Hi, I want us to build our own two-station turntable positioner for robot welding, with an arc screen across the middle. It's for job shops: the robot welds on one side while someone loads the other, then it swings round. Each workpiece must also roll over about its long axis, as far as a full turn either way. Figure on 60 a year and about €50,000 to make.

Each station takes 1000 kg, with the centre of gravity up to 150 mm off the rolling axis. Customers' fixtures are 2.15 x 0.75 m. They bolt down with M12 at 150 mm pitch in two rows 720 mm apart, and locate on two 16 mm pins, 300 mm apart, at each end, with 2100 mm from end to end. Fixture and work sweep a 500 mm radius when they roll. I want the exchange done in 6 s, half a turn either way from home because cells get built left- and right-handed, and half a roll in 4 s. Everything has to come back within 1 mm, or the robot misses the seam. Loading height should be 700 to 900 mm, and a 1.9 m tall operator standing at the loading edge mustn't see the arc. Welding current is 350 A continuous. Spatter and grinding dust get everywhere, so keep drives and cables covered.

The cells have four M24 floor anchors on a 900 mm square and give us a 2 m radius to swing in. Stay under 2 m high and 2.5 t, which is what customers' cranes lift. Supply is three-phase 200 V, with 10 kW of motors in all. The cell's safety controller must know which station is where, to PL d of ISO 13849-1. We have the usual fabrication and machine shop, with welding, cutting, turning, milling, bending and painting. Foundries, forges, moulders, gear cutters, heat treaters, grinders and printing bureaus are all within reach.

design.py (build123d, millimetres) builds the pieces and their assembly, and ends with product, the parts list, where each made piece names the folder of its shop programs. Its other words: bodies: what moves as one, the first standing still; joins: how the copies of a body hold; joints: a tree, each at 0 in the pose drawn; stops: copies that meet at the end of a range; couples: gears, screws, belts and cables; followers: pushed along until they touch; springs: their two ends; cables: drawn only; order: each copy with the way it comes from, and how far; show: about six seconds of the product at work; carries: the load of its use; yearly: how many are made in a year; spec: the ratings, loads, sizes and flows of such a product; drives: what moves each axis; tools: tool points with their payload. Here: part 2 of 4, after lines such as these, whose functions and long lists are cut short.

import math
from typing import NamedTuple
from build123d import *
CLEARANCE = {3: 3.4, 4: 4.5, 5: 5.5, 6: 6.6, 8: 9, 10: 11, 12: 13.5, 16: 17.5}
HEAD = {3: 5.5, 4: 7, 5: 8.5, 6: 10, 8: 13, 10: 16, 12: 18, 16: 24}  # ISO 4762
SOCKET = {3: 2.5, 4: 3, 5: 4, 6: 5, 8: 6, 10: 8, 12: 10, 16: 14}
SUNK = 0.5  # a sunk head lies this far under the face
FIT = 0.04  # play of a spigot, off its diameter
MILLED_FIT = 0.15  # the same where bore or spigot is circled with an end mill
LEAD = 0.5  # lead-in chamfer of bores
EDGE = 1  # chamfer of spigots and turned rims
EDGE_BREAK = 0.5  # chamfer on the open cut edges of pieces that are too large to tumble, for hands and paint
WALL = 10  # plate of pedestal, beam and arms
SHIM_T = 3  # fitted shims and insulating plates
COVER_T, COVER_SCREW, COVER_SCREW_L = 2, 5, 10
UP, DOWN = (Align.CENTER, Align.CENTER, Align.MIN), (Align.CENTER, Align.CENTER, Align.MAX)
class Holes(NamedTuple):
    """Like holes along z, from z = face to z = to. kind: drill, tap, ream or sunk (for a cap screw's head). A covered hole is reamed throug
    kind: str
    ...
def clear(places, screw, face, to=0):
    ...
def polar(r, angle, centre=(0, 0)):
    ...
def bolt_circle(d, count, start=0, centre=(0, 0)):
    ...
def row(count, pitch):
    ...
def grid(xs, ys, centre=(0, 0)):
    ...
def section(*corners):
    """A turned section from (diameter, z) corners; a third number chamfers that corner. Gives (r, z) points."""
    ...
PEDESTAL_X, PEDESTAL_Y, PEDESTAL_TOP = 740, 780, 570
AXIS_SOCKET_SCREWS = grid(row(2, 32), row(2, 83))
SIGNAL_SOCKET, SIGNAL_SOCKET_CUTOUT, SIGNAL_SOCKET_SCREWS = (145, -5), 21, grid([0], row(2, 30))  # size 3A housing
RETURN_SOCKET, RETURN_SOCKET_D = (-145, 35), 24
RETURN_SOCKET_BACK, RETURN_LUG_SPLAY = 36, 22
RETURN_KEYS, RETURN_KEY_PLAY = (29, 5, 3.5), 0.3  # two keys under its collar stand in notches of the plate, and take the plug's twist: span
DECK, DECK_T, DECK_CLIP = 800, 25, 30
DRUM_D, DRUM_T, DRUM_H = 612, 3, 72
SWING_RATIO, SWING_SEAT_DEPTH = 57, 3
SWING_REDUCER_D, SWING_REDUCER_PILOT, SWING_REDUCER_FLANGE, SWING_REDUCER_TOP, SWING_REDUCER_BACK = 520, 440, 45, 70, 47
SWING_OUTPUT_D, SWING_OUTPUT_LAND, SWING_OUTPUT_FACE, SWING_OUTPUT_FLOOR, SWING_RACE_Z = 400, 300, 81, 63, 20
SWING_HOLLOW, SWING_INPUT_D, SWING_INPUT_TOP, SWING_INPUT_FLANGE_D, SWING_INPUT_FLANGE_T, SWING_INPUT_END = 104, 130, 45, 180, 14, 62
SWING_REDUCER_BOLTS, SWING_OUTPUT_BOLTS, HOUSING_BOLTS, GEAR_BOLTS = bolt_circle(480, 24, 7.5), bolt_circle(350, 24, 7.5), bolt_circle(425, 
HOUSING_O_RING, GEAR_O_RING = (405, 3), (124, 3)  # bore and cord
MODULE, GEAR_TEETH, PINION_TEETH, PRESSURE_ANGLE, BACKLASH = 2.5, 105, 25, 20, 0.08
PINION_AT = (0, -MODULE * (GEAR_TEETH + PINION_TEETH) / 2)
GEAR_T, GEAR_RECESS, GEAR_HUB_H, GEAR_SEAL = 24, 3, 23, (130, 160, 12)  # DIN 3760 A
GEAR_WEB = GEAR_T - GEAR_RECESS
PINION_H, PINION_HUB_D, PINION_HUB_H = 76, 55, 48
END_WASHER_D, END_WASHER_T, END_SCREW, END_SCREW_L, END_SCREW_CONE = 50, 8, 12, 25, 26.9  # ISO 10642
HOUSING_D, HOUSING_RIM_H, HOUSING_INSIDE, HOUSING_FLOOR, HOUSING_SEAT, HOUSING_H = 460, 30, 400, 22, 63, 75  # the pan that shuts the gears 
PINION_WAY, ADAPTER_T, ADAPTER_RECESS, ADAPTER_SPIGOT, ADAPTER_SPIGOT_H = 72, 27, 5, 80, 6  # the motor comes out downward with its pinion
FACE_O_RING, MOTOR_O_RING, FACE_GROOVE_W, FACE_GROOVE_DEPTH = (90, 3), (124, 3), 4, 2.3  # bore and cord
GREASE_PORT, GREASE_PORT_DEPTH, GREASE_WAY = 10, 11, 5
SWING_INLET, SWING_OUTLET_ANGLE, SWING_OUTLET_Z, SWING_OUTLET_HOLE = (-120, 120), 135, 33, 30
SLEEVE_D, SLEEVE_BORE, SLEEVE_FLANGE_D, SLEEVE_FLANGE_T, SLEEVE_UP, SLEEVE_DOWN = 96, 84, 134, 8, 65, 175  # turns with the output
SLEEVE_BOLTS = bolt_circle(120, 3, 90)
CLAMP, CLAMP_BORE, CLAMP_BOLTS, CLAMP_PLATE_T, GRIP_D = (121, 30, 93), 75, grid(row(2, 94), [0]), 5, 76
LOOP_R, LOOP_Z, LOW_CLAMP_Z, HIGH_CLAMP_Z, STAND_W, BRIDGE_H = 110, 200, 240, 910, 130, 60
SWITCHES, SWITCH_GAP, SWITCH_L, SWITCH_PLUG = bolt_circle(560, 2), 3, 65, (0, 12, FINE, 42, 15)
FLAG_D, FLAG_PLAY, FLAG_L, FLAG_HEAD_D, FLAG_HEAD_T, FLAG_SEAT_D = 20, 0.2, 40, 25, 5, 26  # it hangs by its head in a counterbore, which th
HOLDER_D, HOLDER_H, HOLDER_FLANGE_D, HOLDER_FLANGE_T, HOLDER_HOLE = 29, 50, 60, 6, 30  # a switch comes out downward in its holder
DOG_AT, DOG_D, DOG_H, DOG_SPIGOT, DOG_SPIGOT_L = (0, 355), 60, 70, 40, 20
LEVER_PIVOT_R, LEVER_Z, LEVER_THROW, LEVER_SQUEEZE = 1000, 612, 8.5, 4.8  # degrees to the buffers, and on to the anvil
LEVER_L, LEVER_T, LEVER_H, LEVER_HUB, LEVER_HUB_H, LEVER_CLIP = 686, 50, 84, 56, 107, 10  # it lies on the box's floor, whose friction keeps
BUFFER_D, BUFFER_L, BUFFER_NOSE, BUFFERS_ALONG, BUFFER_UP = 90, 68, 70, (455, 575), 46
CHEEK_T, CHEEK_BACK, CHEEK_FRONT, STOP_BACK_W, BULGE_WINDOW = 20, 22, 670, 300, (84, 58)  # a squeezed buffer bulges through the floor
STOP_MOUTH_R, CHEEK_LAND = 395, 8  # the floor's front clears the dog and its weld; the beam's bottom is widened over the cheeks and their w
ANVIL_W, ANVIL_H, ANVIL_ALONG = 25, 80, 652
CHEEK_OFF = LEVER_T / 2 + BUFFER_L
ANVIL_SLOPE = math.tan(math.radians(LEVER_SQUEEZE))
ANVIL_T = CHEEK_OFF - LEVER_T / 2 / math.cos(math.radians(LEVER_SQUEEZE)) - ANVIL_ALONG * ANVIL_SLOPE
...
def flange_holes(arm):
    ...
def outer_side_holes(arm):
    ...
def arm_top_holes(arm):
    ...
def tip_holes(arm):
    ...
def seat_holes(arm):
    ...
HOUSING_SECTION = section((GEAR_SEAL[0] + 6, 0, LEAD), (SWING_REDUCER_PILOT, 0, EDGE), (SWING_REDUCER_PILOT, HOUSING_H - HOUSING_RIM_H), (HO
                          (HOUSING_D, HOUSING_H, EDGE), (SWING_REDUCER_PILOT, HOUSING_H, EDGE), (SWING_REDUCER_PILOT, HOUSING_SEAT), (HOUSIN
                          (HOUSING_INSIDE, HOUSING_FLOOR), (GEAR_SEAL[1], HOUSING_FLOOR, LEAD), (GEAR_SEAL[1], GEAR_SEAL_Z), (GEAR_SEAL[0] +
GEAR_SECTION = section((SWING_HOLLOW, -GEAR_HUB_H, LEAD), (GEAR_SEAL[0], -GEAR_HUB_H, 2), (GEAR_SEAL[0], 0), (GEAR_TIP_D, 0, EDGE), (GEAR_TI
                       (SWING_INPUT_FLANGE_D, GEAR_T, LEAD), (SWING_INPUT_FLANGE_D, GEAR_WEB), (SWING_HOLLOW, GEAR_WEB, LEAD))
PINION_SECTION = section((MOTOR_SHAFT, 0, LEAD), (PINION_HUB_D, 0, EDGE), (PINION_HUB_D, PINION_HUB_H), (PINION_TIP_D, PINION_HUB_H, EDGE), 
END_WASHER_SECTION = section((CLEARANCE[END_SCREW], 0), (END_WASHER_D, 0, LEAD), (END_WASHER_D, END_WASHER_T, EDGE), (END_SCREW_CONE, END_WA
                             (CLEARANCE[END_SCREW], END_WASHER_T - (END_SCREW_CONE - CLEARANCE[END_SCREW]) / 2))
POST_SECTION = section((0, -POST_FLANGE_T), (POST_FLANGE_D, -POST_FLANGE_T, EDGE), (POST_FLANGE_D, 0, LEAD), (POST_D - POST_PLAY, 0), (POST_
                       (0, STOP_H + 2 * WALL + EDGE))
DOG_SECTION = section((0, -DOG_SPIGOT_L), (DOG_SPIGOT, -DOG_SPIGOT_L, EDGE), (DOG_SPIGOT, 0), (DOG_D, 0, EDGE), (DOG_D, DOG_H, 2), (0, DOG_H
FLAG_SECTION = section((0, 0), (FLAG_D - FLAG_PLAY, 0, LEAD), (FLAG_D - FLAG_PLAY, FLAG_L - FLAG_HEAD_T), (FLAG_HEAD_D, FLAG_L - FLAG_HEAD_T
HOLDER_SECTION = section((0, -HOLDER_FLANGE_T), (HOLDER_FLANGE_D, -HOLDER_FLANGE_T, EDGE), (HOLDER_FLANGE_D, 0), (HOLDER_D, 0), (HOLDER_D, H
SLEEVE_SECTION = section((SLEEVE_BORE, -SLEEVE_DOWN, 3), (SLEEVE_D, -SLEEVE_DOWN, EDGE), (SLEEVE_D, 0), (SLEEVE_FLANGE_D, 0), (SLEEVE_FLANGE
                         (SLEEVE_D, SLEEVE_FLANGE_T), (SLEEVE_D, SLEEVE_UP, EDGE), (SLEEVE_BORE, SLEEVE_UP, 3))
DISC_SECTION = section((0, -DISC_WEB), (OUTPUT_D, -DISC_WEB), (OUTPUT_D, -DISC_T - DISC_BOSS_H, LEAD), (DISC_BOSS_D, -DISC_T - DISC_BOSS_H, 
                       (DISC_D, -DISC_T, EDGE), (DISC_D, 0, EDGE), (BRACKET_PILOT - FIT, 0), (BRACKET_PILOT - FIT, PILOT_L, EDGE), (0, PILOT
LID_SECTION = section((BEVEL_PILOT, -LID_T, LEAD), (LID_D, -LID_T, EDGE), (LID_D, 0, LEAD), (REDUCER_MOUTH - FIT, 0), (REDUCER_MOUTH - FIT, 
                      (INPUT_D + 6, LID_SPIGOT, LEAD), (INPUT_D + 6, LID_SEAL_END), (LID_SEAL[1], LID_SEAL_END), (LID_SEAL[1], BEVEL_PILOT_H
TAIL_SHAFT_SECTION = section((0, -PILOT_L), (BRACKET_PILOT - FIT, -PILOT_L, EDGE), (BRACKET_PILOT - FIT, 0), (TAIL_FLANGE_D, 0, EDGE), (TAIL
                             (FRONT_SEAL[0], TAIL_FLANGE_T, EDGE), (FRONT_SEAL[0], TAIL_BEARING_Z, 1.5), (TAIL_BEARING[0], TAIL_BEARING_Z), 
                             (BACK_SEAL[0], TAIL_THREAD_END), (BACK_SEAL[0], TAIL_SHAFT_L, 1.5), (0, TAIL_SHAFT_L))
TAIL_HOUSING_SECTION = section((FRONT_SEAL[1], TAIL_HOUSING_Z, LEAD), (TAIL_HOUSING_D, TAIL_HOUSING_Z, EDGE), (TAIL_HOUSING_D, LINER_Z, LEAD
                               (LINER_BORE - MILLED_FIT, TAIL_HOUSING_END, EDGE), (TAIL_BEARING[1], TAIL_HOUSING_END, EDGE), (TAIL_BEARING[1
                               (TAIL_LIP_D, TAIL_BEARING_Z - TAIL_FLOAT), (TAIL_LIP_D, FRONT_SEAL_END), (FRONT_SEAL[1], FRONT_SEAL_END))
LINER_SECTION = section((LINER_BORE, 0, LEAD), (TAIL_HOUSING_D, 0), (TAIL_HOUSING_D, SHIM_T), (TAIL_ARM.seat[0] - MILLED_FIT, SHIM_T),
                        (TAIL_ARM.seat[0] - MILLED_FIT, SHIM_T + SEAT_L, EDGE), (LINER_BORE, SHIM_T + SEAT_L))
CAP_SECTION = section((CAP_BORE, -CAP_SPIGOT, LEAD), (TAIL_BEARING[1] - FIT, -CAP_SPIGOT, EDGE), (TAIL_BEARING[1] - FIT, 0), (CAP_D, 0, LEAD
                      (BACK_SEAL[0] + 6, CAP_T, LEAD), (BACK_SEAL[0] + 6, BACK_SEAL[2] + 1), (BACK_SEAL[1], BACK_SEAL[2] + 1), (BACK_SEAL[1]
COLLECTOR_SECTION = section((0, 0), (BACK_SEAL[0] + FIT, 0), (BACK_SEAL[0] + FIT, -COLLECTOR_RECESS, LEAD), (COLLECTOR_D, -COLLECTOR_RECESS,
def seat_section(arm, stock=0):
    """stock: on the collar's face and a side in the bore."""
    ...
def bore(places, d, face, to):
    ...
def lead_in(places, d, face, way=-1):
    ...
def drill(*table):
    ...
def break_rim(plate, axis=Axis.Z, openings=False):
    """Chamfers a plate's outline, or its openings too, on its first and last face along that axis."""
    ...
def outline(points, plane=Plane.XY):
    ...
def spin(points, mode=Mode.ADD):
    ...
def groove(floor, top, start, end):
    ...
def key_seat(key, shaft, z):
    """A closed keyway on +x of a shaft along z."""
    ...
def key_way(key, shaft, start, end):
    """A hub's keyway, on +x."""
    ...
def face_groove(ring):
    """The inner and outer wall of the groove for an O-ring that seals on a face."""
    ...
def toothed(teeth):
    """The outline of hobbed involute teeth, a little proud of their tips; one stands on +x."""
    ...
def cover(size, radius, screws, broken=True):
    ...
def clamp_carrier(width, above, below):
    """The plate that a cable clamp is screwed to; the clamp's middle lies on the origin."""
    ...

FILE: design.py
def make_top_plate():
    seat = DECK_T - SWING_SEAT_DEPTH
    with BuildPart() as deck:
        with BuildSketch() as flat:
            Rectangle(DECK, DECK)
            chamfer(flat.vertices(), DECK_CLIP)
            Circle(SWING_REDUCER_PILOT / 2, mode=Mode.SUBTRACT)
        extrude(amount=DECK_T)
        break_rim(deck)
        bore([(0, 0)], SWING_REDUCER_D + 1, seat, DECK_T)  # the reducer's seat
        lead_in([(0, 0)], SWING_REDUCER_PILOT, seat)
        bore([DOG_AT], DOG_SPIGOT + WELD_GAP, 0, DECK_T)
        bore(SWITCHES, HOLDER_HOLE, 0, DECK_T)
        drill(*DECK_HOLES)
    return deck.part


def swing_outlet(r, z):
    """A frame on the grease outlet's axis, whose z points outward."""
    return Rot(0, 0, SWING_OUTLET_ANGLE) * Pos(r, 0, z + SWING_OUTLET_Z) * Rot(0, 90, 0)


def make_drum():
    with BuildPart() as drum:
        with BuildSketch():
            Circle(DRUM_D / 2)
            Circle(DRUM_D / 2 - DRUM_T, mode=Mode.SUBTRACT)
        extrude(amount=DRUM_H)
        with Locations(swing_outlet(DRUM_D / 2, -SWING_SEAT_DEPTH)):
            Hole(SWING_OUTLET_HOLE / 2, 2 * DRUM_T)  # for key and drain tube
    return drum.part


# ---------------------------------------------------------------- axis 1
def turned(points, holes=()):
    with BuildPart() as piece:
        spin(points)
        drill(*holes)
    return piece.part


def make_drive_housing():
    with BuildPart() as pan:
        spin(HOUSING_SECTION)
        bore([PINION_AT], PINION_WAY, 0, HOUSING_FLOOR)
        bore([PINION_AT], ADAPTER_SPIGOT, 0, ADAPTER_SPIGOT_H + 1)
        lead_in([PINION_AT], ADAPTER_SPIGOT, 0, 1)
        groove(*face_groove(HOUSING_O_RING), HOUSING_SEAT - FACE_GROOVE_DEPTH, HOUSING_SEAT)
        drill(*HOUSING_HOLES)
    return pan.part


def make_motor_adapter():
    """The motor's face lies on z = 0, the spigot stands in the housing's floor."""
    with BuildPart() as adapter:
        motor_flange(0, ADAPTER_T)
        spin(section((0, ADAPTER_T), (ADAPTER_SPIGOT - MILLED_FIT, ADAPTER_T), (ADAPTER_SPIGOT - MILLED_FIT, ADAPTER_T + ADAPTER_SPIGOT_H, LEAD), (0, ADAPTER_T + ADAPTER_SPIGOT_H)))
        bore([(0, 0)], PINION_WAY, 0, ADAPTER_T + ADAPTER_SPIGOT_H)
        bore([(0, 0)], MOTOR_PILOT, 0, ADAPTER_RECESS)
        lead_in([(0, 0)], MOTOR_PILOT, 0, 1)
        groove(*face_groove(MOTOR_O_RING), 0, FACE_GROOVE_DEPTH)
        groove(*face_groove(FACE_O_RING), ADAPTER_T - FACE_GROOVE_DEPTH, ADAPTER_T)
        drill(*ADAPTER_HOLES)
    return adapter.part


def make_centre_gear():
    with BuildPart() as gear:
        spin(GEAR_SECTION)
        extrude(toothed(GEAR_TEETH), GEAR_T + GEAR_HUB_H, both=True, mode=Mode.INTERSECT)
        groove(*face_groove(GEAR_O_RING), GEAR_WEB - FACE_GROOVE_DEPTH, GEAR_WEB)
        drill(*GEAR_HOLES)
    return gear.part


def make_pinion():
    with BuildPart() as pinion:
        spin(PINION_SECTION)
        extrude(toothed(PINION_TEETH), PINION_H, dir=(0, 0, 1), mode=Mode.INTERSECT)
        key_way(MOTOR_KEY, MOTOR_SHAFT, 0, PINION_H)
    return pinion.part


def make_end_washer():
    return turned(END_WASHER_SECTION)


def make_switch_holder():
    return turned(HOLDER_SECTION, HOLDER_HOLES)


def make_switch_flag():
    return turned(FLAG_SECTION)


def make_cable_sleeve():
    return turned(SLEEVE_SECTION, SLEEVE_HOLES)


def make_turntable():
    """As wide as the drum, which it roofs."""
    with BuildPart() as plate:
        with BuildSketch():
            Rectangle(DRUM_D, DRUM_D)
            Circle(CABLE_WAY_D / 2, mode=Mode.SUBTRACT)
        extrude(amount=TURNTABLE_T)
        break_rim(plate)
        groove(TURNTABLE_SEAT_BORE, SWING_OUTPUT_D, 0, SWING_SEAT_DEPTH)  # the seat of the reducer's output
        drill(*TURNTABLE_HOLES)
        bore(SWITCHES[:1], FLAG_SEAT_D, TURNTABLE_T - FLAG_HEAD_T - SUNK, TURNTABLE_T)
    return plate.part


# ---------------------------------------------------------------- end stop; x runs from the lever's pivot toward axis 1
def make_stop_dog():
    return turned(DOG_SECTION)


def make_stop_post():
    return turned(POST_SECTION, POST_HOLES)


LEVER_OUTLINE = [(-LEVER_HUB / 2, 0), (LEVER_L, 0), (LEVER_L, LEVER_H - LEVER_CLIP), (LEVER_L - LEVER_CLIP, LEVER_H), (LEVER_HUB / 2 + LEVER_HUB_H - LEVER_H, LEVER_H),
                 (LEVER_HUB / 2, LEVER_HUB_H), (-LEVER_HUB / 2, LEVER_HUB_H)]


def make_stop_lever():
    with BuildPart() as lever:
        extrude(outline(LEVER_OUTLINE, Plane.XZ), LEVER_T / 2, both=True)
        drill(*LEVER_HOLES)
    return lever.part


def make_stop_cheek():
    with BuildPart() as cheek:
        with BuildSketch():
            with Locations((-CHEEK_BACK, 0)):
                Rectangle(CHEEK_BACK + CHEEK_FRONT, STOP_H, align=(Align.MIN, Align.MIN))
        extrude(amount=CHEEK_T)
        break_rim(cheek)
        drill(*CHEEK_HOLES)
    return cheek.part


def make_stop_anvil():
    """x = 0 lies on the cheek and y runs along it; its face is parallel to the landed lever."""
    half, rise = ANVIL_W / 2, ANVIL_W / 2 * ANVIL_SLOPE
    with BuildPart() as anvil:
        extrude(outline([(0, -half), (ANVIL_T + rise, -half), (ANVIL_T - rise, half), (0, half)]), ANVIL_H / 2, both=True)
    return anvil.part


def thrown(along, off, side=1):
    """A place measured along the thrown lever, and outward from its middle."""
    return polar(side * off, side * LEVER_THROW + 90, polar(along, side * LEVER_THROW))


STOP_BACK_X = thrown(-CHEEK_BACK, CHEEK_OFF + CHEEK_T)[0] - CHEEK_T


def make_stop_back():
    return plain_plate(STOP_BACK_W, STOP_H, CHEEK_T, broken=True)


def make_stop_floor():
    half = [(STOP_BACK_X, STOP_BACK_W / 2), thrown(CHEEK_FRONT, CHEEK_OFF + CHEEK_T), thrown(CHEEK_FRONT, 0)]
    with BuildPart() as floor:
        extrude(outline(half + [(x, -y) for x, y in half[::-1]]), WALL, dir=(0, 0, 1))
        with BuildSketch():
            for side in (1, -1):
                with Locations(*[thrown(along, CHEEK_OFF - BULGE_WINDOW[1] / 2, side) for along in BUFFERS_ALONG]):
                    RectangleRounded(*BULGE_WINDOW, WALL, rotation=side * LEVER_THROW)
            with Locations((LEVER_PIVOT_R, 0)):
                Circle(STOP_MOUTH_R)
        extrude(amount=WALL, mode=Mode.SUBTRACT)
        break_rim(floor, openings=True)
        drill(*STOP_FLOOR_HOLES)
    return floor.part


# ---------------------------------------------------------------- beam; its long plates have x along the beam
def make_saddle():
    with BuildPart() as plate:
        with BuildSketch():
            Rectangle(*SADDLE)
            Circle(CABLE_WAY_D / 2, mode=Mode.SUBTRACT)
        extrude(amount=SADDLE_T)
        break_rim(plate)
        drill(*SADDLE_HOLES)
    return plate.part


def make_gusset():
    with BuildPart() as gusset:
        extrude(outline([(GUSSET_COPE, 0), (GUSSET_FOOT, 0), (GUSSET_FOOT, GUSSET_TOE), (GUSSET_TOP, GUSSET_H), (0, GUSSET_H), (0, GUSSET_COPE)]), GUSSET_T, dir=(0, 0, 1))
    return gusset.part


def beam_edge():
    """One side of the beam in plan: widest in the middle, tapering to the arms' pads."""
    half = [(BEAM_MID_L / 2, BEAM_MID_W / 2), (BEAM_TAPER_END, BEAM_END_W / 2), (BEAM_L / 2, BEAM_END_W / 2)]
    return [(-x, y) for x, y in half[::-1]] + half


def make_beam_bottom():
    roof = [thrown(along, CHEEK_OFF + CHEEK_T + CHEEK_LAND, side) for along, side in ((0, -1), (CHEEK_FRONT + CHEEK_LAND, -1), (CHEEK_FRONT + CHEEK_LAND, 1), (0, 1))]
    with BuildPart() as plate:
        extrude(outline(beam_edge() + [(-x, -y) for x, y in beam_edge()]), WALL, dir=(0, 0, 1))
        extrude(outline([(x - LEVER_PIVOT_R, y) for x, y in roof]), WALL, dir=(0, 0, 1))  # it roofs the stop's box
        break_rim(plate)
        bore([(0, 0)], CABLE_WAY_D, 0, WALL)
        drill(*BEAM_BOTTOM_HOLES)
    return plate.part


def make_beam_top():
    with BuildPart() as plate:
        extrude(outline(beam_edge() + [(-x, -y) for x, y in beam_edge()]), WALL, dir=(0, 0, 1))
        with BuildSketch():
            for (length, width), at in BEAM_COVERS:
                with Locations((at, 0)):
                    RectangleRounded(length - 2 * BEAM_COVER_LAP, width - 2 * BEAM_COVER_LAP, WINDOW_R)
        extrude(amount=WALL, mode=Mode.SUBTRACT)
        break_rim(plate)
        drill(*BEAM_TOP_HOLES)
    return plate.part


BEAM_KINK = math.degrees(math.atan2((BEAM_MID_W - BEAM_END_W) / 2, BEAM_TAPER_END - BEAM_MID_L / 2))
BEAM_WEB_H = BEAM_H - 2 * WALL


def beam_web_line():
    """The middle line of a side plate, as (along the beam, out from its centre)."""
    shift = WALL / 2 * math.tan(math.radians(BEAM_KINK / 2))
    return [(x - math.copysign(shift, x) * (abs(x) < BEAM_L / 2), y - WALL / 2) for x, y in beam_edge()]


def make_beam_side():
    """y is up and z outward."""
    with BuildPart() as side:
        with BuildSketch(Plane.XZ):
            with BuildLine():
                FilletPolyline(*beam_web_line(), radius=BEAM_BEND + WALL / 2)
            trace(line_width=WALL)
        extrude(amount=BEAM_WEB_H / 2, both=True)
        break_rim(side, Axis.Y)
        with BuildSketch():
            with Locations(*[(arm.root, 0) for arm in ARMS]):
                RectangleRounded(*PAD_WINDOW, WINDOW_R)  # cable ways into the arms
        extrude(amount=BEAM_MID_W, mode=Mode.SUBTRACT)
    return side.part


def plain_plate(width, height, t, broken=False):
    with BuildPart() as plate:
        with BuildSketch():
            Rectangle(width, height)
        extrude(amount=t)
        if broken:
            break_rim(plate)
    return plate.part


def make_beam_end():
    return plain_plate(END_PLATE_W, BEAM_H, END_PLATE_T, broken=True)


def beam_diaphragm(beam_width):
    with BuildPart() as plate:
        with BuildSketch() as flat:
            Rectangle(beam_width - 2 * WALL, BEAM_WEB_H)
            chamfer(flat.vertices(), COPE)
            with Locations((0, CABLE_Z - AXIS_Z)):
                Circle(GROMMET_HOLE / 2, mode=Mode.SUBTRACT)
        extrude(amount=WALL)
    return plate.part


def make_middle_diaphragm():
    return beam_diaphragm(BEAM_MID_W)


def make_end_diaphragm():
    return beam_diaphragm(BEAM_END_W)


def make_cable_bridge():
    return clamp_carrier(BEAM_MID_W - 2 * WALL, BRIDGE_H / 2, BRIDGE_H / 2)


def make_lifting_bar():
    with BuildPart() as bar:
        Box(*LIFTING_BAR, align=UP)
        drill(*LIFTING_HOLES)
    return bar.part


def root_plate(arm, t, window, holes, broken=True):
    """A beam's pad, a shim or an arm's flange; the faced side is up."""
    with BuildPart() as plate:
        with BuildSketch():
            Rectangle(arm.flange, BEAM_H)
            RectangleRounded(*window, WINDOW_R, mode=Mode.SUBTRACT)
        extrude(amount=t)
        if broken:
            break_rim(plate)
        drill(*holes)
    return plate.part


def make_drive_pad():
    return root_plate(DRIVE_ARM, PAD_T, PAD_WINDOW, pad_holes(DRIVE_ARM))


def make_tail_pad():
    return root_plate(TAIL_ARM, PAD_T, PAD_WINDOW, pad_holes(TAIL_ARM))


def arm_shim(arm):
    return root_plate(arm, SHIM_T, PAD_WINDOW, [clear(arm.bolts + arm.dowels, 12, SHIM_T)], broken=False)


def make_drive_arm_shim():
    return arm_shim(DRIVE_ARM)


def make_tail_arm_shim():
    return arm_shim(TAIL_ARM)


def make_middle_cover():
    return cover(MID_COVER, BEAM_COVER_R, beam_cover_screws(MID_COVER))


def make_end_cover():
    return cover(END_COVER, BEAM_COVER_R, beam_cover_screws(END_COVER))


# ---------------------------------------------------------------- arms; x = 0 of their long plates lies on the frame's axis
def inner_side(arm, holes=()):
    with BuildPart() as side:
        with BuildSketch():
            with Locations((ROOT_X - AXIS_X, 0)):
                Rectangle(arm.tip - ROOT_X, arm.depth, align=(Align.MIN, Align.CENTER))
            Circle((arm.seat[1] + WELD_GAP) / 2, mode=Mode.SUBTRACT)
        extrude(amount=WALL)
        break_rim(side)
        drill(*holes)
    return side.part


def outer_side(arm):
    with BuildPart() as side:
        with BuildSketch():
            with Locations((ROOT_X - AXIS_X, 0)):
                Rectangle(arm.tip - arm.corner - ROOT_X, arm.depth, align=(Align.MIN, Align.CENTER))
            with Locations((arm.hatch_x - AXIS_X, 0)):
                RectangleRounded(*HATCH_WINDOW, WINDOW_R, mode=Mode.SUBTRACT)
        extrude(amount=WALL)
        break_rim(side)
        drill(*outer_side_holes(arm))
    return side.part


def corner_section(arm):
    half = arm.corner / math.sqrt(2)
    return [(-half, 0), (half, 0), (half - WALL, WALL), (WALL - half, WALL)]


def corner_strip(arm):
    """Bevelled to butt against side and tip; z = 0 is its outer face."""
    with BuildPart() as strip:
        extrude(outline(corner_section(arm), Plane.YZ), arm.depth / 2, both=True)
        break_rim(strip, Axis.X)
    return strip.part


def tip_plate(arm):
    width = arm.width - WALL - arm.corner
    with BuildPart() as tip:
        with BuildSketch():
            with Locations((arm.out * (WALL - arm.corner) / 2, 0)):
                Rectangle(width, arm.depth)
        extrude(amount=WALL)
        break_rim(tip)
        drill(*tip_holes(arm))
    return tip.part


def arm_plan(arm):
    root, tip, half, bevel = ROOT_X - AXIS_X, arm.tip - AXIS_X, arm.width / 2, WALL * math.sqrt(2)
    return [(x, arm.out * y) for x, y in [(root, WALL - half), (tip - WALL, WALL - half), (tip - WALL, half - arm.corner), (tip - bevel, half - arm.corner),
                                          (tip - arm.corner, half - bevel), (tip - arm.corner, half - WALL), (root, half - WALL)]]


def arm_top(arm):
    with BuildPart() as plate:
        extrude(outline(arm_plan(arm)), WALL, dir=(0, 0, 1))
        with BuildSketch():
            with Locations(*[(x - AXIS_X, 0) for x in ARM_COVER_X]):
                RectangleRounded(*ARM_WINDOW, WINDOW_R)
        extrude(amount=WALL, mode=Mode.SUBTRACT)
        drill(*arm_top_holes(arm))
    return plate.part


def arm_diaphragm(arm, open_below=0):
    """open_below: how far its window is drawn down."""
    with BuildPart() as plate:
        with BuildSketch() as flat:
            Rectangle(arm.width - 2 * WALL, arm.depth - 2 * (ARM_SUNK + WALL))
            chamfer(flat.vertices(), WALL)
            with Locations((arm.root - arm.middle, -open_below / 2)):
                RectangleRounded(arm.window[0], arm.window[1] + open_below, WINDOW_R, mode=Mode.SUBTRACT)
        extrude(amount=WALL)
    return plate.part


def arm_rib(arm):
    with BuildPart() as rib:
        with BuildSketch() as flat:
            Rectangle(arm.width - 2 * WALL, ARM_SUNK)
            chamfer(flat.vertices().group_by(Axis.Y)[0], ARM_SUNK / 3)
        extrude(amount=WALL)
    return rib.part


def make_drive_arm_flange():
    return root_plate(DRIVE_ARM, ROOT_FLANGE_T, DRIVE_ARM.window, flange_holes(DRIVE_ARM))

def make_drive_arm_inner_side():
    return inner_side(DRIVE_ARM, ARM_ZERO_HOLES)


def make_drive_arm_outer_side():
    return outer_side(DRIVE_ARM)


def make_drive_arm_corner():
    return corner_strip(DRIVE_ARM)


def make_drive_arm_tip():
    return tip_plate(DRIVE_ARM)


def make_drive_arm_top():
    return arm_top(DRIVE_ARM)


def make_drive_arm_bottom():
    with BuildPart() as plate:
        extrude(outline(arm_plan(DRIVE_ARM)), WALL, dir=(0, 0, 1))
        with BuildSketch():
            with Locations((MOTOR_WAY_X - AXIS_X, DRIVE_ARM.root - DRIVE_ARM.middle)):
                RectangleRounded(*MOTOR_WAY, WINDOW_R)
        extrude(amount=WALL, mode=Mode.SUBTRACT)
        drill(*ARM_BOTTOM_HOLES)
    return plate.part


def make_drive_arm_diaphragm():
    return arm_diaphragm(DRIVE_ARM, 4 * WINDOW_R)  # an arch, under which the motor is lowered


def make_drive_arm_rib():
    return arm_rib(DRIVE_ARM)


def make_drive_arm_seat():
    return turned(seat_section(DRIVE_ARM), seat_holes(DRIVE_ARM))


def make_tail_arm_flange():
    return root_plate(TAIL_ARM, ROOT_FLANGE_T, TAIL_ARM.window, flange_holes(TAIL_ARM))


def make_tail_arm_inner_side():
    return inner_side(TAIL_ARM)


def make_tail_arm_outer_side():
    return outer_side(TAIL_ARM)


def make_tail_arm_corner():
    return corner_strip(TAIL_ARM)


def make_tail_arm_tip():
    return tip_plate(TAIL_ARM)


def make_tail_arm_top():
    return arm_top(TAIL_ARM)


def make_tail_arm_bottom():
    with BuildPart() as plate:
        extrude(outline(arm_plan(TAIL_ARM)), WALL, dir=(0, 0, 1))
    return plate.part


def make_tail_arm_diaphragm():
    return arm_diaphragm(TAIL_ARM)


def make_tail_arm_rib():
    return arm_rib(TAIL_ARM)


def make_tail_arm_seat():
    return turned(seat_section(TAIL_ARM), seat_holes(TAIL_ARM))


def make_arm_cover():
    return cover(ARM_COVER, ARM_COVER_R, ARM_COVER_SCREWS, broken=False)  # it is tumbled


def make_hatch_cover():
    return cover(HATCH, 8, HATCH_SCREWS)


def make_motor_cover():
    return cover(MOTOR_COVER, 8, MOTOR_COVER_SCREWS)


# ---------------------------------------------------------------- frame drives and tail units
def make_drive_flange():
    with BuildPart() as flange:
        spin(DISC_SECTION)
        with BuildSketch() as slot:
            with Locations(*OUTPUT_DOWEL):
                SlotOverall(*DOWEL_SLOT, rotation=90)
        extrude(slot.sketch, -DISC_WEB, mode=Mode.SUBTRACT)
        chamfer(flange.edges(Select.LAST).group_by(Axis.Z)[0], LEAD)
        drill(*DISC_HOLES)
    return flange.part


def make_reducer_adapter():
    with BuildPart() as adapter:
        spin(LID_SECTION)
        groove(O_RING_GROOVE[0], LID_D, *O_RING_GROOVE[1:])
        drill(*LID_HOLES)
    return adapter.part


def make_tail_shaft():
    with BuildPart() as shaft:
        spin(TAIL_SHAFT_SECTION)
        groove(TAIL_RELIEF[0], TAIL_FLANGE_D, *TAIL_RELIEF[1:])
        drill(*TAIL_SHAFT_HOLES)
    return shaft.part


def make_tail_housing():
    with BuildPart() as housing:
        spin(TAIL_HOUSING_SECTION)
        drill(*TAIL_HOUSING_HOLES)
        with Locations(VALVE_PORT):
            for holes in VALVE_PORT_HOLES:
                Hole(holes.size / 2, holes.depth)
    return housing.part


def make_tail_liner():
    return turned(LINER_SECTION, LINER_HOLES)


def make_tail_cap():
    with BuildPart() as cap:
        spin(CAP_SECTION)
        drill(*CAP_HOLES)
        with Locations(CAP_PORT):
            for holes in CAP_PORT_HOLES:
                Hole(holes.size / 2, holes.depth)
    return cap.part


def make_collector():
    return turned(COLLECTOR_SECTION, COLLECTOR_HOLES)


def make_insulator():
    with BuildPart() as plate:
        with BuildSketch():
            Circle(CAP_D / 2)
            Circle(INSULATOR_HOLE / 2, mode=Mode.SUBTRACT)  # the key reaches the lug's screw
        extrude(amount=INSULATOR_T)
        drill(*INSULATOR_HOLES)
        bore(KEEPER_AT, KEEPER_SEAT[0], INSULATOR_T - KEEPER_SEAT[1], INSULATOR_T)
    return plate.part


def make_brush_spring():
    with BuildPart() as spring:
        Cylinder(SPRING_D / 2, SPRING_L, align=UP)  # the room that its coils take
        bore([(0, 0)], SPRING_D - 2 * SPRING_WIRE, 0, SPRING_L)
    return spring.part


# ---------------------------------------------------------------- brackets, frames and screen
def bracket_plate(holes):
    with BuildPart() as plate:
        with BuildSketch() as flat:
            with Locations((0, (BRACKET_UP - BRACKET_DOWN) / 2)):
                Rectangle(BRACKET_W, BRACKET_UP + BRACKET_DOWN)
            chamfer(flat.vertices(), BRACKET_CLIP)
            Circle(BRACKET_PILOT / 2, mode=Mode.SUBTRACT)
        extrude(amount=BRACKET_T)
        break_rim(plate)
        lead_in([(0, 0)], BRACKET_PILOT, 0, 1)
        drill(*holes)
    return plate.part


def make_bracket_plate():
    return bracket_plate(BRACKET_HOLES)


def make_tail_bracket_plate():
    return bracket_plate(TAIL_BRACKET_HOLES)


def make_bracket_shelf():
    """Its origin lies over the middle of the frame's short rail."""
    with BuildPart() as shelf:
        with BuildSketch():
            with Locations((0, BRACKET_GAP / 2)):
                Rectangle(BRACKET_W, SHELF_L)
        extrude(amount=SHELF_T)
        with Locations((0, SHELF_L - FRAME_TUBE / 2, 0)):
            Box(BRACKET_W, SHELF_HEEL, SHELF_STEP, align=(Align.CENTER, Align.MAX, Align.MAX))
        drill(*SHELF_HOLES)
    return shelf.part


def make_bracket_rib():
    high = BRACKET_UP - SHELF_Y - SHELF_T
    with BuildPart() as rib:
        extrude(outline([(0, 0), (BRACKET_RIB_L, 0), (BRACKET_RIB_L, BRACKET_RIB_TOE), (WALL, high), (0, high)]), WALL, dir=(0, 0, 1))
    return rib.part


def tube(side, wall, radius, length, mitre=None):
    """Square steel tube along x. With a plane to mitre it in, its long edge lies on that plane's -y."""
    with BuildPart() as piece:
        with BuildSketch(Plane.YZ):
            RectangleRounded(side, side, radius)
            RectangleRounded(side - 2 * wall, side - 2 * wall, radius - wall, mode=Mode.SUBTRACT)
        extrude(amount=length / 2, both=True)
        if mitre:
            for s in (1, -1):
                extrude(outline([(s * (length / 2 + 1), -side / 2 - 1), (s * (length / 2 + 1), side / 2 + 1), (s * (length / 2 - side - 1), side / 2 + 1)], mitre), side, both=True, mode=Mode.SUBTRACT)
    return piece.part


def make_long_rail():
    with BuildPart() as rail:
        add(tube(FRAME_TUBE, FRAME_WALL, FRAME_R, FRAME_L, Plane.XY))
        with BuildSketch(Plane.XZ):
            with GridLocations(FORK_PITCH, 0, 2, 1):
                RectangleRounded(*FORK_WAY, FORK_R)
        extrude(amount=FRAME_TUBE, mode=Mode.SUBTRACT)
        chamfer([edge for face in rail.faces().filter_by(Axis.Y) for wire in face.inner_wires() for edge in wire.edges()], EDGE_BREAK)
        drill(*LONG_RAIL_HOLES)
    return rail.part


def make_short_rail():
    with BuildPart() as rail:
        add(tube(FRAME_TUBE, FRAME_WALL, FRAME_R, FRAME_W, Plane.XY))
        drill(*SHORT_RAIL_HOLES)
    return rail.part


def face_strip(length, holes):
    with BuildPart() as strip:
        Box(length, FRAME_TUBE, STRIP_T, align=UP)
        break_rim(strip)
        drill(*holes)
    return strip.part


def make_long_strip():
    return face_strip(FRAME_L, LONG_STRIP_HOLES)


def make_short_strip():
    return face_strip(FRAME_W - 2 * FRAME_TUBE, SHORT_STRIP_HOLES)


def pad_plate(t, holes):
    with BuildPart() as pad:
        Box(BRACKET_W, FRAME_TUBE, t, align=UP)
        drill(*holes)
    return pad.part


def make_frame_pad():
    return pad_plate(FRAME_PAD_T, FRAME_PAD_HOLES)


def make_frame_shim():
    return pad_plate(SHIM_T, PAD_PLATE_HOLES)


def make_frame_insulator():
    return pad_plate(SHIM_T, PAD_PLATE_HOLES)


def make_screen_sill():
    with BuildPart() as sill:
        add(tube(SCREEN_TUBE, SCREEN_WALL, SCREEN_R, SCREEN_L, Plane.XZ))
        drill(*SILL_HOLES)
    return sill.part


def make_screen_rail():
    return tube(SCREEN_TUBE, SCREEN_WALL, SCREEN_R, SCREEN_L, Plane.XZ)


def make_screen_end_post():
    return tube(SCREEN_TUBE, SCREEN_WALL, SCREEN_R, SCREEN_H, Plane.XZ)


def make_screen_middle_post():
    return tube(SCREEN_TUBE, SCREEN_WALL, SCREEN_R, SCREEN_BAY[1])


def make_screen_sheet():
    return plain_plate(*SCREEN_BAY, SCREEN_SHEET_T)


def make_screen_foot():
    with BuildPart() as foot:
        Box(*SCREEN_FOOT, align=UP)
        drill(clear(FOOT_BOLTS, 8, SCREEN_FOOT[2]))
    return foot.part


# ---------------------------------------------------------------- standard parts
def hexagon(across, start, end, mode=Mode.ADD):
    with BuildSketch(Plane.XY.offset(start)) as flats:
        RegularPolygon(across / 2, 6, major_radius=False)
    extrude(flats.sketch, end - start, mode=mode)


def make_cap_screw(d, length):
    with BuildPart() as screw:
        spin(section((0, -length), (d, -length, 0.6), (d, 0), (HEAD[d], 0), (HEAD[d], d, d / 10), (0, d)))
        hexagon(SOCKET[d], 0.45 * d, d, Mode.SUBTRACT)
    return screw.part


def make_cover_screw():
    d = COVER_SCREW
    with BuildPart() as screw:
        spin(section((0, -COVER_SCREW_L), (d, -COVER_SCREW_L, 0.6), (d, 0), (1.9 * d, 0), (1.9 * d, 0.4), (1.5 * d, 1.8), (0.8 * d, 2.75), (0, 2.75)))
        hexagon(3, 0.8, 2.75, Mode.SUBTRACT)
    return screw.part


def make_end_screw():
    d = END_SCREW
    with BuildPart() as screw:
        spin(section((0, -END_SCREW_L), (d, -END_SCREW_L, 0.6), (d, (d - END_SCREW_CONE) / 2), (END_SCREW_CONE, 0), (0, 0)))
        hexagon(8, -4.3, 0, Mode.SUBTRACT)
    return screw.part


def make_keeper_screw(head=13, head_h=5.5, neck=4.6, neck_l=2.6, thread_l=11):
    d, length, thread_d = KEEPER
    with BuildPart() as screw:
        spin(section((0, -thread_l), (thread_d, -thread_l, 0.6), (thread_d, -neck_l), (neck, -neck_l), (neck, 0), (d, 0, 0.25), (d, length), (head, length), (head, length + head_h, LEAD), (0, length + head_h)))
        hexagon(4, length + head_h - 3.3, length + head_h, Mode.SUBTRACT)
    return screw.part


def make_grease_plug(length=8):
    with BuildPart() as plug:
        spin(section((0, -length), (GREASE_PORT, -length, 0.6), (GREASE_PORT, 0, 0.6), (0, 0)))  # its thread's taper is left out
        hexagon(5, -4, 0, Mode.SUBTRACT)
    return plug.part


def make_bush(bush):
    bore_d, outside = bush.screw + 0.2, bush.screw + 2
    return turned(section((bore_d, -bush.length), (outside, -bush.length), (outside, 0), (bush.washer[1], 0), (bush.washer[1], bush.flange), (bore_d, bush.flange)))


def make_nut(d, across, high):
    with BuildPart() as nut:
        hexagon(across, 0, high)
        bore([(0, 0)], d, 0, high)
    return nut.part


def make_washer(hole, d, t):
    return turned(section((hole, 0), (d, 0), (d, t), (hole, t)))


def make_dowel(d, length):
    return turned(section((0, 0), (d, 0, d / 10), (d, length, d / 10), (0, length)))


def make_key(key):
    width, high, length = key[:3]
    with BuildPart() as piece:
        with BuildSketch():
            SlotOverall(length, width)
        extrude(amount=high)
        chamfer(piece.edges().group_by(Axis.Z)[0] + piece.edges().group_by(Axis.Z)[-1], 0.5 if width > 8 else 0.3)
    return piece.part


def make_lip_seal(shaft, outer, width):
    """The air side lies on z = 0, the open side faces the grease."""
    r, h = shaft / 2, (outer - shaft) / 2
    ring = [(0.93, 0), (1, 0.1), (1, 0.9), (0.93, 1), (0.76, 1), (0.72, 0.95), (0.72, 0.28)]
    lip = [(0.3, 0.28), (0.25, 0.42), (0.36, 0.6), (0.36, 0.88), (0.23, 0.95), (0, 0.72), (0.2, 0.28), (0.22, 0)]
    return turned([(r + a * h, b * width) for a, b in ring] + [(r + a * width, b * width) for a, b in lip])


def make_o_ring(hole, cord):
    with BuildPart() as ring:
        Torus((hole + cord) / 2, cord / 2)
    return ring.part


def make_grease_nipple(d, across):
    with BuildPart() as nipple:
        spin(section((2.5, -5.5), (d, -5.5, 0.6), (d, 1), (6, 3), (4.9, 4.4), (4.9, 5.8), (6.5, 6.8), (6.5, 7.9), (3.2, 10.5), (2, 10.5), (2, 10), (0, 10), (0, 3), (2.5, 3)))
        with BuildSketch():
            RegularPolygon(across / 2, 6, major_radius=False, rotation=30)
            Circle(1.25, mode=Mode.SUBTRACT)
        extrude(amount=3)
        with Locations((0, 0, 9.6)):
            Sphere(0.9)  # the ball that closes it
    return nipple.part


def make_relief_valve(across=8, bore_d=3):
    with BuildPart() as valve:
        spin(section((0, -5.5), (VALVE_THREAD, -5.5, 0.6), (VALVE_THREAD, 0), (7, 0), (7, 9, LEAD), (0, 9)))
        hexagon(across, 0, 4)
        bore([(0, 0)], bore_d, -5.5, 8)
        with Locations((0, 0, 6)):
            Cylinder(1, across, rotation=(90, 0, 0), mode=Mode.SUBTRACT)  # the vents; the sprung poppet before them is left out
    return valve.part


def make_clamp_half():
    """z = 0 lies on the split, and the cables run along y."""
    with BuildPart() as half:
        Box(*CLAMP[:2], CLAMP[2] / 2, align=UP)
        Cylinder(CLAMP_BORE / 2, CLAMP[1], rotation=(90, 0, 0), mode=Mode.SUBTRACT)
        drill(clear(CLAMP_BOLTS, 6, CLAMP[2] / 2))
    return half.part


def make_clamp_plate():
    with BuildPart() as plate:
        Box(*CLAMP[:2], CLAMP_PLATE_T, align=UP)
        drill(clear(CLAMP_BOLTS, 6, CLAMP_PLATE_T))
    return plate.part


def make_standoff():
    with BuildPart() as standoff:
        hexagon(10, 0, STANDOFF_L)
        Cylinder(3, 10, align=DOWN)
        bore([(0, 0)], 6, STANDOFF_L, STANDOFF_L - 12)
    return standoff.part


def make_grommet(hole, plate, ways, lip=3):
    """ways: (place, diameter) of each passage."""
    with BuildPart() as grommet:
        spin(section((0, -lip), (hole + 2 * lip, -lip, lip / 2), (hole + 2 * lip, 0), (hole, 0), (hole, plate), (hole + 2 * lip, plate), (hole + 2 * lip, plate + lip, lip / 2), (0, plate + lip)))
        for place, d in ways:
            bore([place], d, -lip, plate + lip)
    return grommet.part


def make_cable_lug(size):
    palm = size.width
    with BuildPart() as lug:
        with BuildSketch():
            with Locations((palm / 4, 0)):
                RectangleRounded(1.5 * palm, palm, palm / 4)
        extrude(amount=size.t)
        with Locations(Pos(palm - size.t, 0, size.high) * Rot(0, 90, 0)):
            Cylinder(size.barrel / 2, size.length - palm + size.t, align=UP)
        bore([(0, 0)], size.hole, 0, size.t)
    return lug.part


def make_return_socket():
    """Panel socket for the welding return; z = 0 lies on the plate's face."""
    back = -RETURN_SOCKET_BACK
    with BuildPart() as socket:
        spin(section((0, back - 21), (10, back - 21, 0.6), (10, back), (RETURN_SOCKET_D, back, EDGE), (RETURN_SOCKET_D, 0), (32, 0), (32, 10, 2), (13, 10, LEAD), (13, -22), (0, -22)))
        with PolarLocations(RETURN_KEYS[0] / 2, 2):
            Box(RETURN_KEYS[1], *RETURN_KEYS[1:], align=(Align.MAX, Align.CENTER, Align.MAX))
    return socket.part


def make_axis_socket():
    """Bulkhead housing 10B with two levers, and its insert for power, brake and encoder."""
    with BuildPart() as socket:
        with BuildSketch():
            RectangleRounded(43, 93, 4)
        extrude(amount=4)
        for width, length, top in ((43, 73, 29), (34, 62, 37), (34, 62, -22)):
            with BuildSketch():
                RectangleRounded(width, length, 3)
            extrude(amount=top)
        for s in (1, -1):
            with Locations((0, s * 29, 16)):
                Box(49, 10, 6, align=UP)  # the lever's pivots; the levers are drawn fixed
            with Locations(*[(x, s * 32, 16) for x in (-24, 24)]):
                Box(3, 12, 28, align=UP)
            with Locations((0, s * 35, 40)):
                Box(51, 6, 4, align=UP)
        bore(grid(row(2, 16), row(3, 9), (0, -15)), 4, 37, 25)
        bore(grid(row(4, 6), row(3, 7), (0, 16)), 2, 37, 27)
        drill(clear(AXIS_SOCKET_SCREWS, 4, 4))
    return socket.part


def make_signal_socket():
    """Bulkhead housing 3A with one lever."""
    with BuildPart() as socket:
        with BuildSketch():
            RectangleRounded(28, 40, 4)
        extrude(amount=3)
        for side, top in ((23, 24), (20, -12)):
            with BuildSketch():
                RectangleRounded(side, side, 2)
            extrude(amount=top)
        with Locations(*[(8, y, 12) for y in (-12, 12)]):
            Box(8, 2, 31, align=UP)
        with Locations((8, 0, 37)):
            Box(8, 26, 6, align=UP)
        bore([(0, 0), *bolt_circle(12, 7)], 2, 24, 14)
        drill(clear(SIGNAL_SOCKET_SCREWS, 3, 3))
    return socket.part


FLAG_Z = TURNTABLE_Z + TURNTABLE_T - SUNK - FLAG_L
SWITCH_UP = FLAG_Z - SWITCH_GAP - PEDESTAL_TOP - HOLDER_H
SWITCH_END = SWITCH_UP - SWITCH_L


def make_switch():
    """z = 0 lies under its lock nut, which sets the gap."""
    stub = SWITCH_PLUG[1]
    with BuildPart() as switch:
        spin(section((0, SWITCH_END - PLUG_GRIP), (stub, SWITCH_END - PLUG_GRIP), (stub, SWITCH_END), (18, SWITCH_END, LEAD), (18, SWITCH_UP, LEAD), (0, SWITCH_UP)))
        hexagon(24, 0, 4)  # the nut is drawn in one with it
    return switch.part


BUFFER_FOOT = 20
BUFFER_HOLES = [Holes("tap", [(0, 0)], 12, 0, BUFFER_FOOT)]


def make_stop_buffer(hollow=44):
    """A hollow barrel; z = 0 is its foot, which holds a steel insert."""
    nose = BUFFER_NOSE / 2
    with BuildPart() as buffer:
        with BuildSketch(Plane.XZ) as half:
            with BuildLine():
                belly = ThreePointArc((nose, 0), (BUFFER_D / 2, BUFFER_L / 2), (nose, BUFFER_L))
                Polyline(belly @ 1, (hollow / 2, BUFFER_L), (hollow / 2, BUFFER_FOOT), (0, BUFFER_FOOT), (0, 0), belly @ 0)
            make_face()
        revolve(half.sketch, Axis.Z)
        drill(*BUFFER_HOLES)
    return buffer.part


SKIRT_RAIL_HOLES = [Holes("tap", grid(row(3, 180), [0]), COVER_SCREW, SKIRT_RAIL[2])]


def make_skirt_rail():
    with BuildPart() as rail:
        Box(*SKIRT_RAIL, align=UP)
        drill(*SKIRT_RAIL_HOLES)
    return rail.part


def make_skirt(corners, rails):
    """x runs along the beam, and y up from the floor."""
    with BuildPart() as skirt:
        extrude(outline(corners), SKIRT_T, dir=(0, 0, 1))
        drill(clear([(rail.position.Y + x, rail.position.Z) for rail in rails for x, _ in SKIRT_RAIL_HOLES[0].places], COVER_SCREW, SKIRT_T))
    return skirt.part


def make_screen_strip():
    """x runs along the beam, and y up from its top; the strip is notched over the covers."""
    high, t = SCREEN_STRIP
    low = (Align.CENTER, Align.MIN, Align.MIN)
    with BuildPart() as strip:
        Box(SCREEN_L, high, t, align=low)
        for size, at in BEAM_COVERS:
            with Locations((at, 0, 0)):
                Box(size[0], COVER_T, t, align=low, mode=Mode.SUBTRACT)
    return strip.part


def make_hole_plug(d, length):
    """z = 0 lies on the face that its head covers."""
    return turned(section((0, -length), (d, -length, LEAD), (d, 0), (d + 4, 0), (d + 4, 2, LEAD), (0, 2)))


def race(d, z, half):
    """A bought unit's bearing, in a section running up the z axis."""
    return [(d, z - abs(half)), (d + 2 * half, z), (d, z + abs(half))]


SWING_CASE_HOLES = [Holes("sunk", SWING_REDUCER_BOLTS, 16, SWING_REDUCER_FLANGE), Holes("tap", HOUSING_BOLTS, 8, -SWING_REDUCER_BACK, 20 - SWING_REDUCER_BACK, True)]
SWING_OUTPUT_HOLES = [Holes("tap", SWING_OUTPUT_BOLTS, 12, SWING_OUTPUT_FACE, SWING_OUTPUT_FACE - 27, True), Holes("tap", SLEEVE_BOLTS, 5, SWING_OUTPUT_FLOOR, SWING_OUTPUT_FLOOR - 11, True)]
SWING_INPUT_HOLES = [Holes("tap", GEAR_BOLTS, 8, -SWING_INPUT_END, SWING_INPUT_FLANGE_T - SWING_INPUT_END)]
MOTOR_SHAFT_HOLES = [Holes("tap", [(0, 0)], END_SCREW, MOTOR_SHAFT_L, MOTOR_SHAFT_L - 28, True)]
FRAME_CASE_HOLES = [Holes("sunk", DRIVE_ARM.seat_bolts, 10, REDUCER_FLANGE), Holes("tap", REDUCER_BACK_BOLTS, 8, -REDUCER_BACK, 18 - REDUCER_BACK, True)]
FRAME_OUTPUT_HOLES = [Holes("tap", OUTPUT_BOLTS, 12, OUTPUT_FACE, OUTPUT_FACE - 24, True), Holes("ream", OUTPUT_DOWEL, OUTPUT_DOWEL_D, OUTPUT_FACE, OUTPUT_FACE - OUTPUT_DOWEL_DEPTH, True)]
BEVEL_CASE_HOLES = [Holes("tap", MOTOR_BOLTS, 12, 0, MOTOR_FLANGE_T)]


def make_swing_reducer_case(wall=15):
    """z = 0 is its flange's seat; the output is up."""
    pilot, back, inside, mouth = SWING_REDUCER_PILOT - MILLED_FIT, -SWING_REDUCER_BACK, SWING_OUTPUT_D + 0.1, SWING_INPUT_D + 10
    with BuildPart() as case:
        spin(section((pilot, SWING_REDUCER_TOP, EDGE), (pilot, SWING_REDUCER_FLANGE), (SWING_REDUCER_D, SWING_REDUCER_FLANGE, EDGE), (SWING_REDUCER_D, 0, EDGE), (pilot, 0), (pilot, back, EDGE),
                     (mouth, back), (mouth, back + wall), (inside, back + wall), *race(inside, SWING_RACE_Z, -12), (inside, SWING_REDUCER_TOP)))
        drill(*SWING_CASE_HOLES)
        with Locations(swing_outlet(SWING_REDUCER_D / 2, 0)):
            Hole(GREASE_PORT / 2, GREASE_PORT_DEPTH)
            Hole(GREASE_WAY / 2, (SWING_REDUCER_D - SWING_OUTPUT_D) / 2)
    return case.part


def make_swing_reducer_output():
    d, low, hole, roof = SWING_OUTPUT_D - MILLED_FIT, 16 - SWING_REDUCER_BACK, SWING_INPUT_D + 0.1, SWING_INPUT_TOP + 1
    return turned(section((d, low), *race(d, SWING_RACE_Z, -12), (d, SWING_OUTPUT_FACE, LEAD), (SWING_OUTPUT_LAND, SWING_OUTPUT_FACE, LEAD), (SWING_OUTPUT_LAND, SWING_OUTPUT_FLOOR),
                          (SLEEVE_D + 0.5, SWING_OUTPUT_FLOOR, LEAD), (SLEEVE_D + 0.5, roof), (hole, roof), *race(hole, 0, 4)[::-1], (hole, low)), SWING_OUTPUT_HOLES)


def make_swing_reducer_input():
    end, flange = -SWING_INPUT_END, SWING_INPUT_FLANGE_D - FIT
    return turned(section((SWING_HOLLOW, end, LEAD), (flange, end, LEAD), (flange, end + SWING_INPUT_FLANGE_T), (SWING_INPUT_D, end + SWING_INPUT_FLANGE_T), *race(SWING_INPUT_D, 0, 4),
                          (SWING_INPUT_D, SWING_INPUT_TOP), (SWING_HOLLOW, SWING_INPUT_TOP)), SWING_INPUT_HOLES)


def make_frame_reducer_case():
    """z = 0 is its flange's seat; the output is up."""
    pilot, back, inside = REDUCER_PILOT - FIT, -REDUCER_BACK, OUTPUT_D + 0.1
    return turned(section((REDUCER_D, REDUCER_FLANGE, EDGE), (REDUCER_D, 0, LEAD), (pilot, 0), (pilot, back, EDGE), (REDUCER_MOUTH, back, EDGE), (REDUCER_MOUTH, back + 25),
                          (inside, back + 25), *race(inside, -16, -8), (inside, REDUCER_FLANGE)), FRAME_CASE_HOLES)


def make_frame_reducer_output():
    d, low, hole = OUTPUT_D - FIT, 26 - REDUCER_BACK, INPUT_D + 0.1
    return turned(section((d, low), *race(d, -16, -8), (d, OUTPUT_FACE, LEAD), (0, OUTPUT_FACE), (0, 1), (27, 1), (27, -24), (hole, -24), *race(hole, -38, 3)[::-1], (hole, low)), FRAME_OUTPUT_HOLES)

def make_frame_reducer_input():
    """A keyed sleeve in a bearing of its own, with the reducer's sun gear on its end."""
    start, floor, end, sun = 3 - REDUCER_BACK, -33, -25, 26
    with BuildPart() as gear:
        spin(section((BEVEL_SHAFT, start, LEAD), (INPUT_D, start, EDGE), *race(INPUT_D, -38, 3), (INPUT_D, end, EDGE), (sun, end), (sun, 0, EDGE), (0, 0), (0, floor), (BEVEL_SHAFT, floor)))
        key_way(BEVEL_KEY, BEVEL_SHAFT, start, floor)
    return gear.part


def motor_flange(start, end):
    with BuildSketch(Plane.XY.offset(start)) as flange:
        Rectangle(MOTOR_SQUARE, MOTOR_SQUARE)
        chamfer(flange.vertices(), MOTOR_CLIP)
    extrude(flange.sketch, end - start)


def make_bevel_case():
    """z = 0 is the motor's face; the output leaves toward -y."""
    half, out = BEVEL_BOX / 2, Plane.XZ.shift_origin((0, 0, BEVEL_REACH))
    with BuildPart() as case:
        motor_flange(0, MOTOR_FLANGE_T)
        Cylinder(42, BEVEL_REACH, align=UP)
        with BuildSketch(out) as box:
            Rectangle(BEVEL_BOX, BEVEL_BOX)
            chamfer(box.vertices(), 28)
        extrude(amount=half, both=True)
        with Locations(out.offset(half)):
            Box(BEVEL_FLANGE, BEVEL_FLANGE, BEVEL_FLANGE_T, align=UP)
            Cylinder((BEVEL_PILOT - FIT) / 2, BEVEL_FLANGE_T + BEVEL_PILOT_H, align=UP)
            Cylinder(17.55, BEVEL_BOX, mode=Mode.SUBTRACT)
            with Locations(*BEVEL_BOLTS):
                Cylinder(CLEARANCE[8] / 2, BEVEL_FLANGE_T, align=UP, mode=Mode.SUBTRACT)
        with Locations(out):
            Box(84, 84, 84, mode=Mode.SUBTRACT)
        spin(section((0, 0), (55.1, 0), *race(55.1, 70, 5), (55.1, BEVEL_REACH), (0, BEVEL_REACH)), Mode.SUBTRACT)
        bore([(0, 0)], MOTOR_PILOT, 0, 5)
        drill(*BEVEL_CASE_HOLES)
    return case.part


def make_bevel_input():
    with BuildPart() as shaft:
        spin(section((MOTOR_SHAFT, 6, LEAD), (55, 6, EDGE), *race(55, 70, 5), (55, BEVEL_REACH - 41), (75, BEVEL_REACH - 41), (75, BEVEL_REACH - 38), (47, BEVEL_REACH - 24), (0, BEVEL_REACH - 24),
                     (0, MOTOR_SHAFT_L + 1), (MOTOR_SHAFT, MOTOR_SHAFT_L + 1)))
        key_way(MOTOR_KEY, MOTOR_SHAFT, 6, MOTOR_SHAFT_L + 1)
    return shaft.part


def make_bevel_output():
    """z = 0 is the middle of the box."""
    with BuildPart() as shaft:
        spin(section((0, 24), (47, 24), (75, 38), (75, 41), (35, 41), (35, 80), (BEVEL_SHAFT - FIT, 80), (BEVEL_SHAFT - FIT, 130, EDGE), (0, 130)))
        key_seat(BEVEL_KEY, BEVEL_SHAFT, BEVEL_KEY_Z)
    return shaft.part


def make_motor_stator(length):
    """z = 0 is the flange's face; the shaft is up."""
    with BuildPart() as stator:
        motor_flange(-MOTOR_FLANGE_T, 0)
        with BuildSketch() as body:
            Rectangle(MOTOR_SQUARE, MOTOR_SQUARE)
            chamfer(body.vertices(), 56)
        extrude(amount=-length)
        Cylinder((MOTOR_PILOT - FIT) / 2, 3.2, align=UP)
        bore([(0, 0)], 40.1, 3.2, -length)
        bore([(0, 0)], 102, -24, 14 - length)
        drill(clear(MOTOR_BOLTS, 12, 0, -MOTOR_FLANGE_T))
    return stator.part


def make_motor_rotor(length):
    brake = -length - BRAKE_L
    with BuildPart() as rotor:
        spin(section((0, brake - 22), (12, brake - 22), (12, brake + 8), (40, brake + 8), (40, -length - 14), (120, -length - 14), (120, -length - 6), (40, -length - 6), (40, 15 - length),
                     (100, 15 - length), (100, -25), (40, -25), (40, MOTOR_SHOULDER), (MOTOR_SHAFT - FIT, MOTOR_SHOULDER), (MOTOR_SHAFT - FIT, MOTOR_SHAFT_L, EDGE), (0, MOTOR_SHAFT_L)))
        key_seat(MOTOR_KEY, MOTOR_SHAFT, MOTOR_KEY_Z)
        drill(*MOTOR_SHAFT_HOLES)
    return rotor.part


def angled_socket(plug, body_d, high):
    """A socket on +x of a motor's rear housing, which points backward."""
    reach, thread = plug[:2]
    with Locations((body_d / 2 - 6, 0, -5)):
        Box(reach + thread / 2 + 2 - body_d / 2 + 6, thread + 4, high - 5, align=(Align.MIN, Align.CENTER, Align.MAX))
    with Locations((reach, 0, -high)):
        Cylinder(thread / 2, PLUG_GRIP, align=DOWN)


def make_motor_brake():
    with BuildPart() as brake:
        spin(section((122, 0), (BRAKE_D, 0), (BRAKE_D, -BRAKE_L, 3), (14, -BRAKE_L), (14, 7 - BRAKE_L), (44, 7 - BRAKE_L), (44, -14.4), (122, -14.4)))
        angled_socket(POWER_PLUG, BRAKE_D, 35)
    return brake.part


def make_motor_encoder():
    with BuildPart() as encoder:
        spin(section((12.2, 0), (ENCODER_D, 0), (ENCODER_D, -ENCODER_L, 5), (0, -ENCODER_L), (0, -23), (12.2, -23)))
        angled_socket(ENCODER_PLUG, ENCODER_D, 25)
    return encoder.part


def make_plug(plug):
    _, thread, _, length, nut = plug  # its key and contacts are left out
    return turned(section((thread, 0), (nut, 0, LEAD), (nut, -18, EDGE), (thread, -18), (thread, -length, 3), (0, -length), (0, -PLUG_GRIP - 1), (thread, -PLUG_GRIP - 1)))


def make_tail_bearing_inner():
    """The inner ring with its two rows of barrel rollers."""
    d, _, w = TAIL_BEARING
    with BuildPart() as ring:
        with Locations((0, 0, w / 2)):
            Sphere(56)
        spin(section((d, 0, EDGE), (84, 0), (84, 2), (120, 2), (120, w - 2), (84, w - 2), (84, w), (d, w, EDGE)), Mode.INTERSECT)
    return ring.part


def make_tail_bearing_outer():
    _, d, w = TAIL_BEARING
    with BuildPart() as ring:
        spin(section((100, 0), (d, 0, EDGE), (d, w, EDGE), (100, w)))
        with Locations((0, 0, w / 2)):
            Sphere(56.04, mode=Mode.SUBTRACT)
    return ring.part


def make_locknut():
    d, high, _ = LOCKNUT
    with BuildPart() as nut:
        spin(section((TAIL_BEARING[0], 0), (d, 0, 3.5), (d, high, LEAD), (TAIL_BEARING[0], high)))
        with PolarLocations(d / 2, 4):
            Box(7, 8, high, align=UP, mode=Mode.SUBTRACT)
    return nut.part


BRUSH_HOLES = [Holes("tap", [(0, 0)], 10, BRUSH_T, BRUSH_T - 15, True), Holes("tap", KEEPER_AT, KEEPER[2], BRUSH_T, BRUSH_T - 13, True),
               Holes("drill", BRUSH_PINS, BRUSH_PIN[0] + 0.2, BRUSH_T, BRUSH_T - BRUSH_PIN_HOLE, True)]


def make_brush():
    with BuildPart() as brush:
        Cylinder(BRUSH_D / 2, BRUSH_T, align=UP)
        for turn in (45, -45):
            Box(BRUSH_D, 3, 3, rotation=(0, 0, turn), align=UP, mode=Mode.SUBTRACT)  # the grooves clear the dust
        drill(*BRUSH_HOLES)
    return brush.part
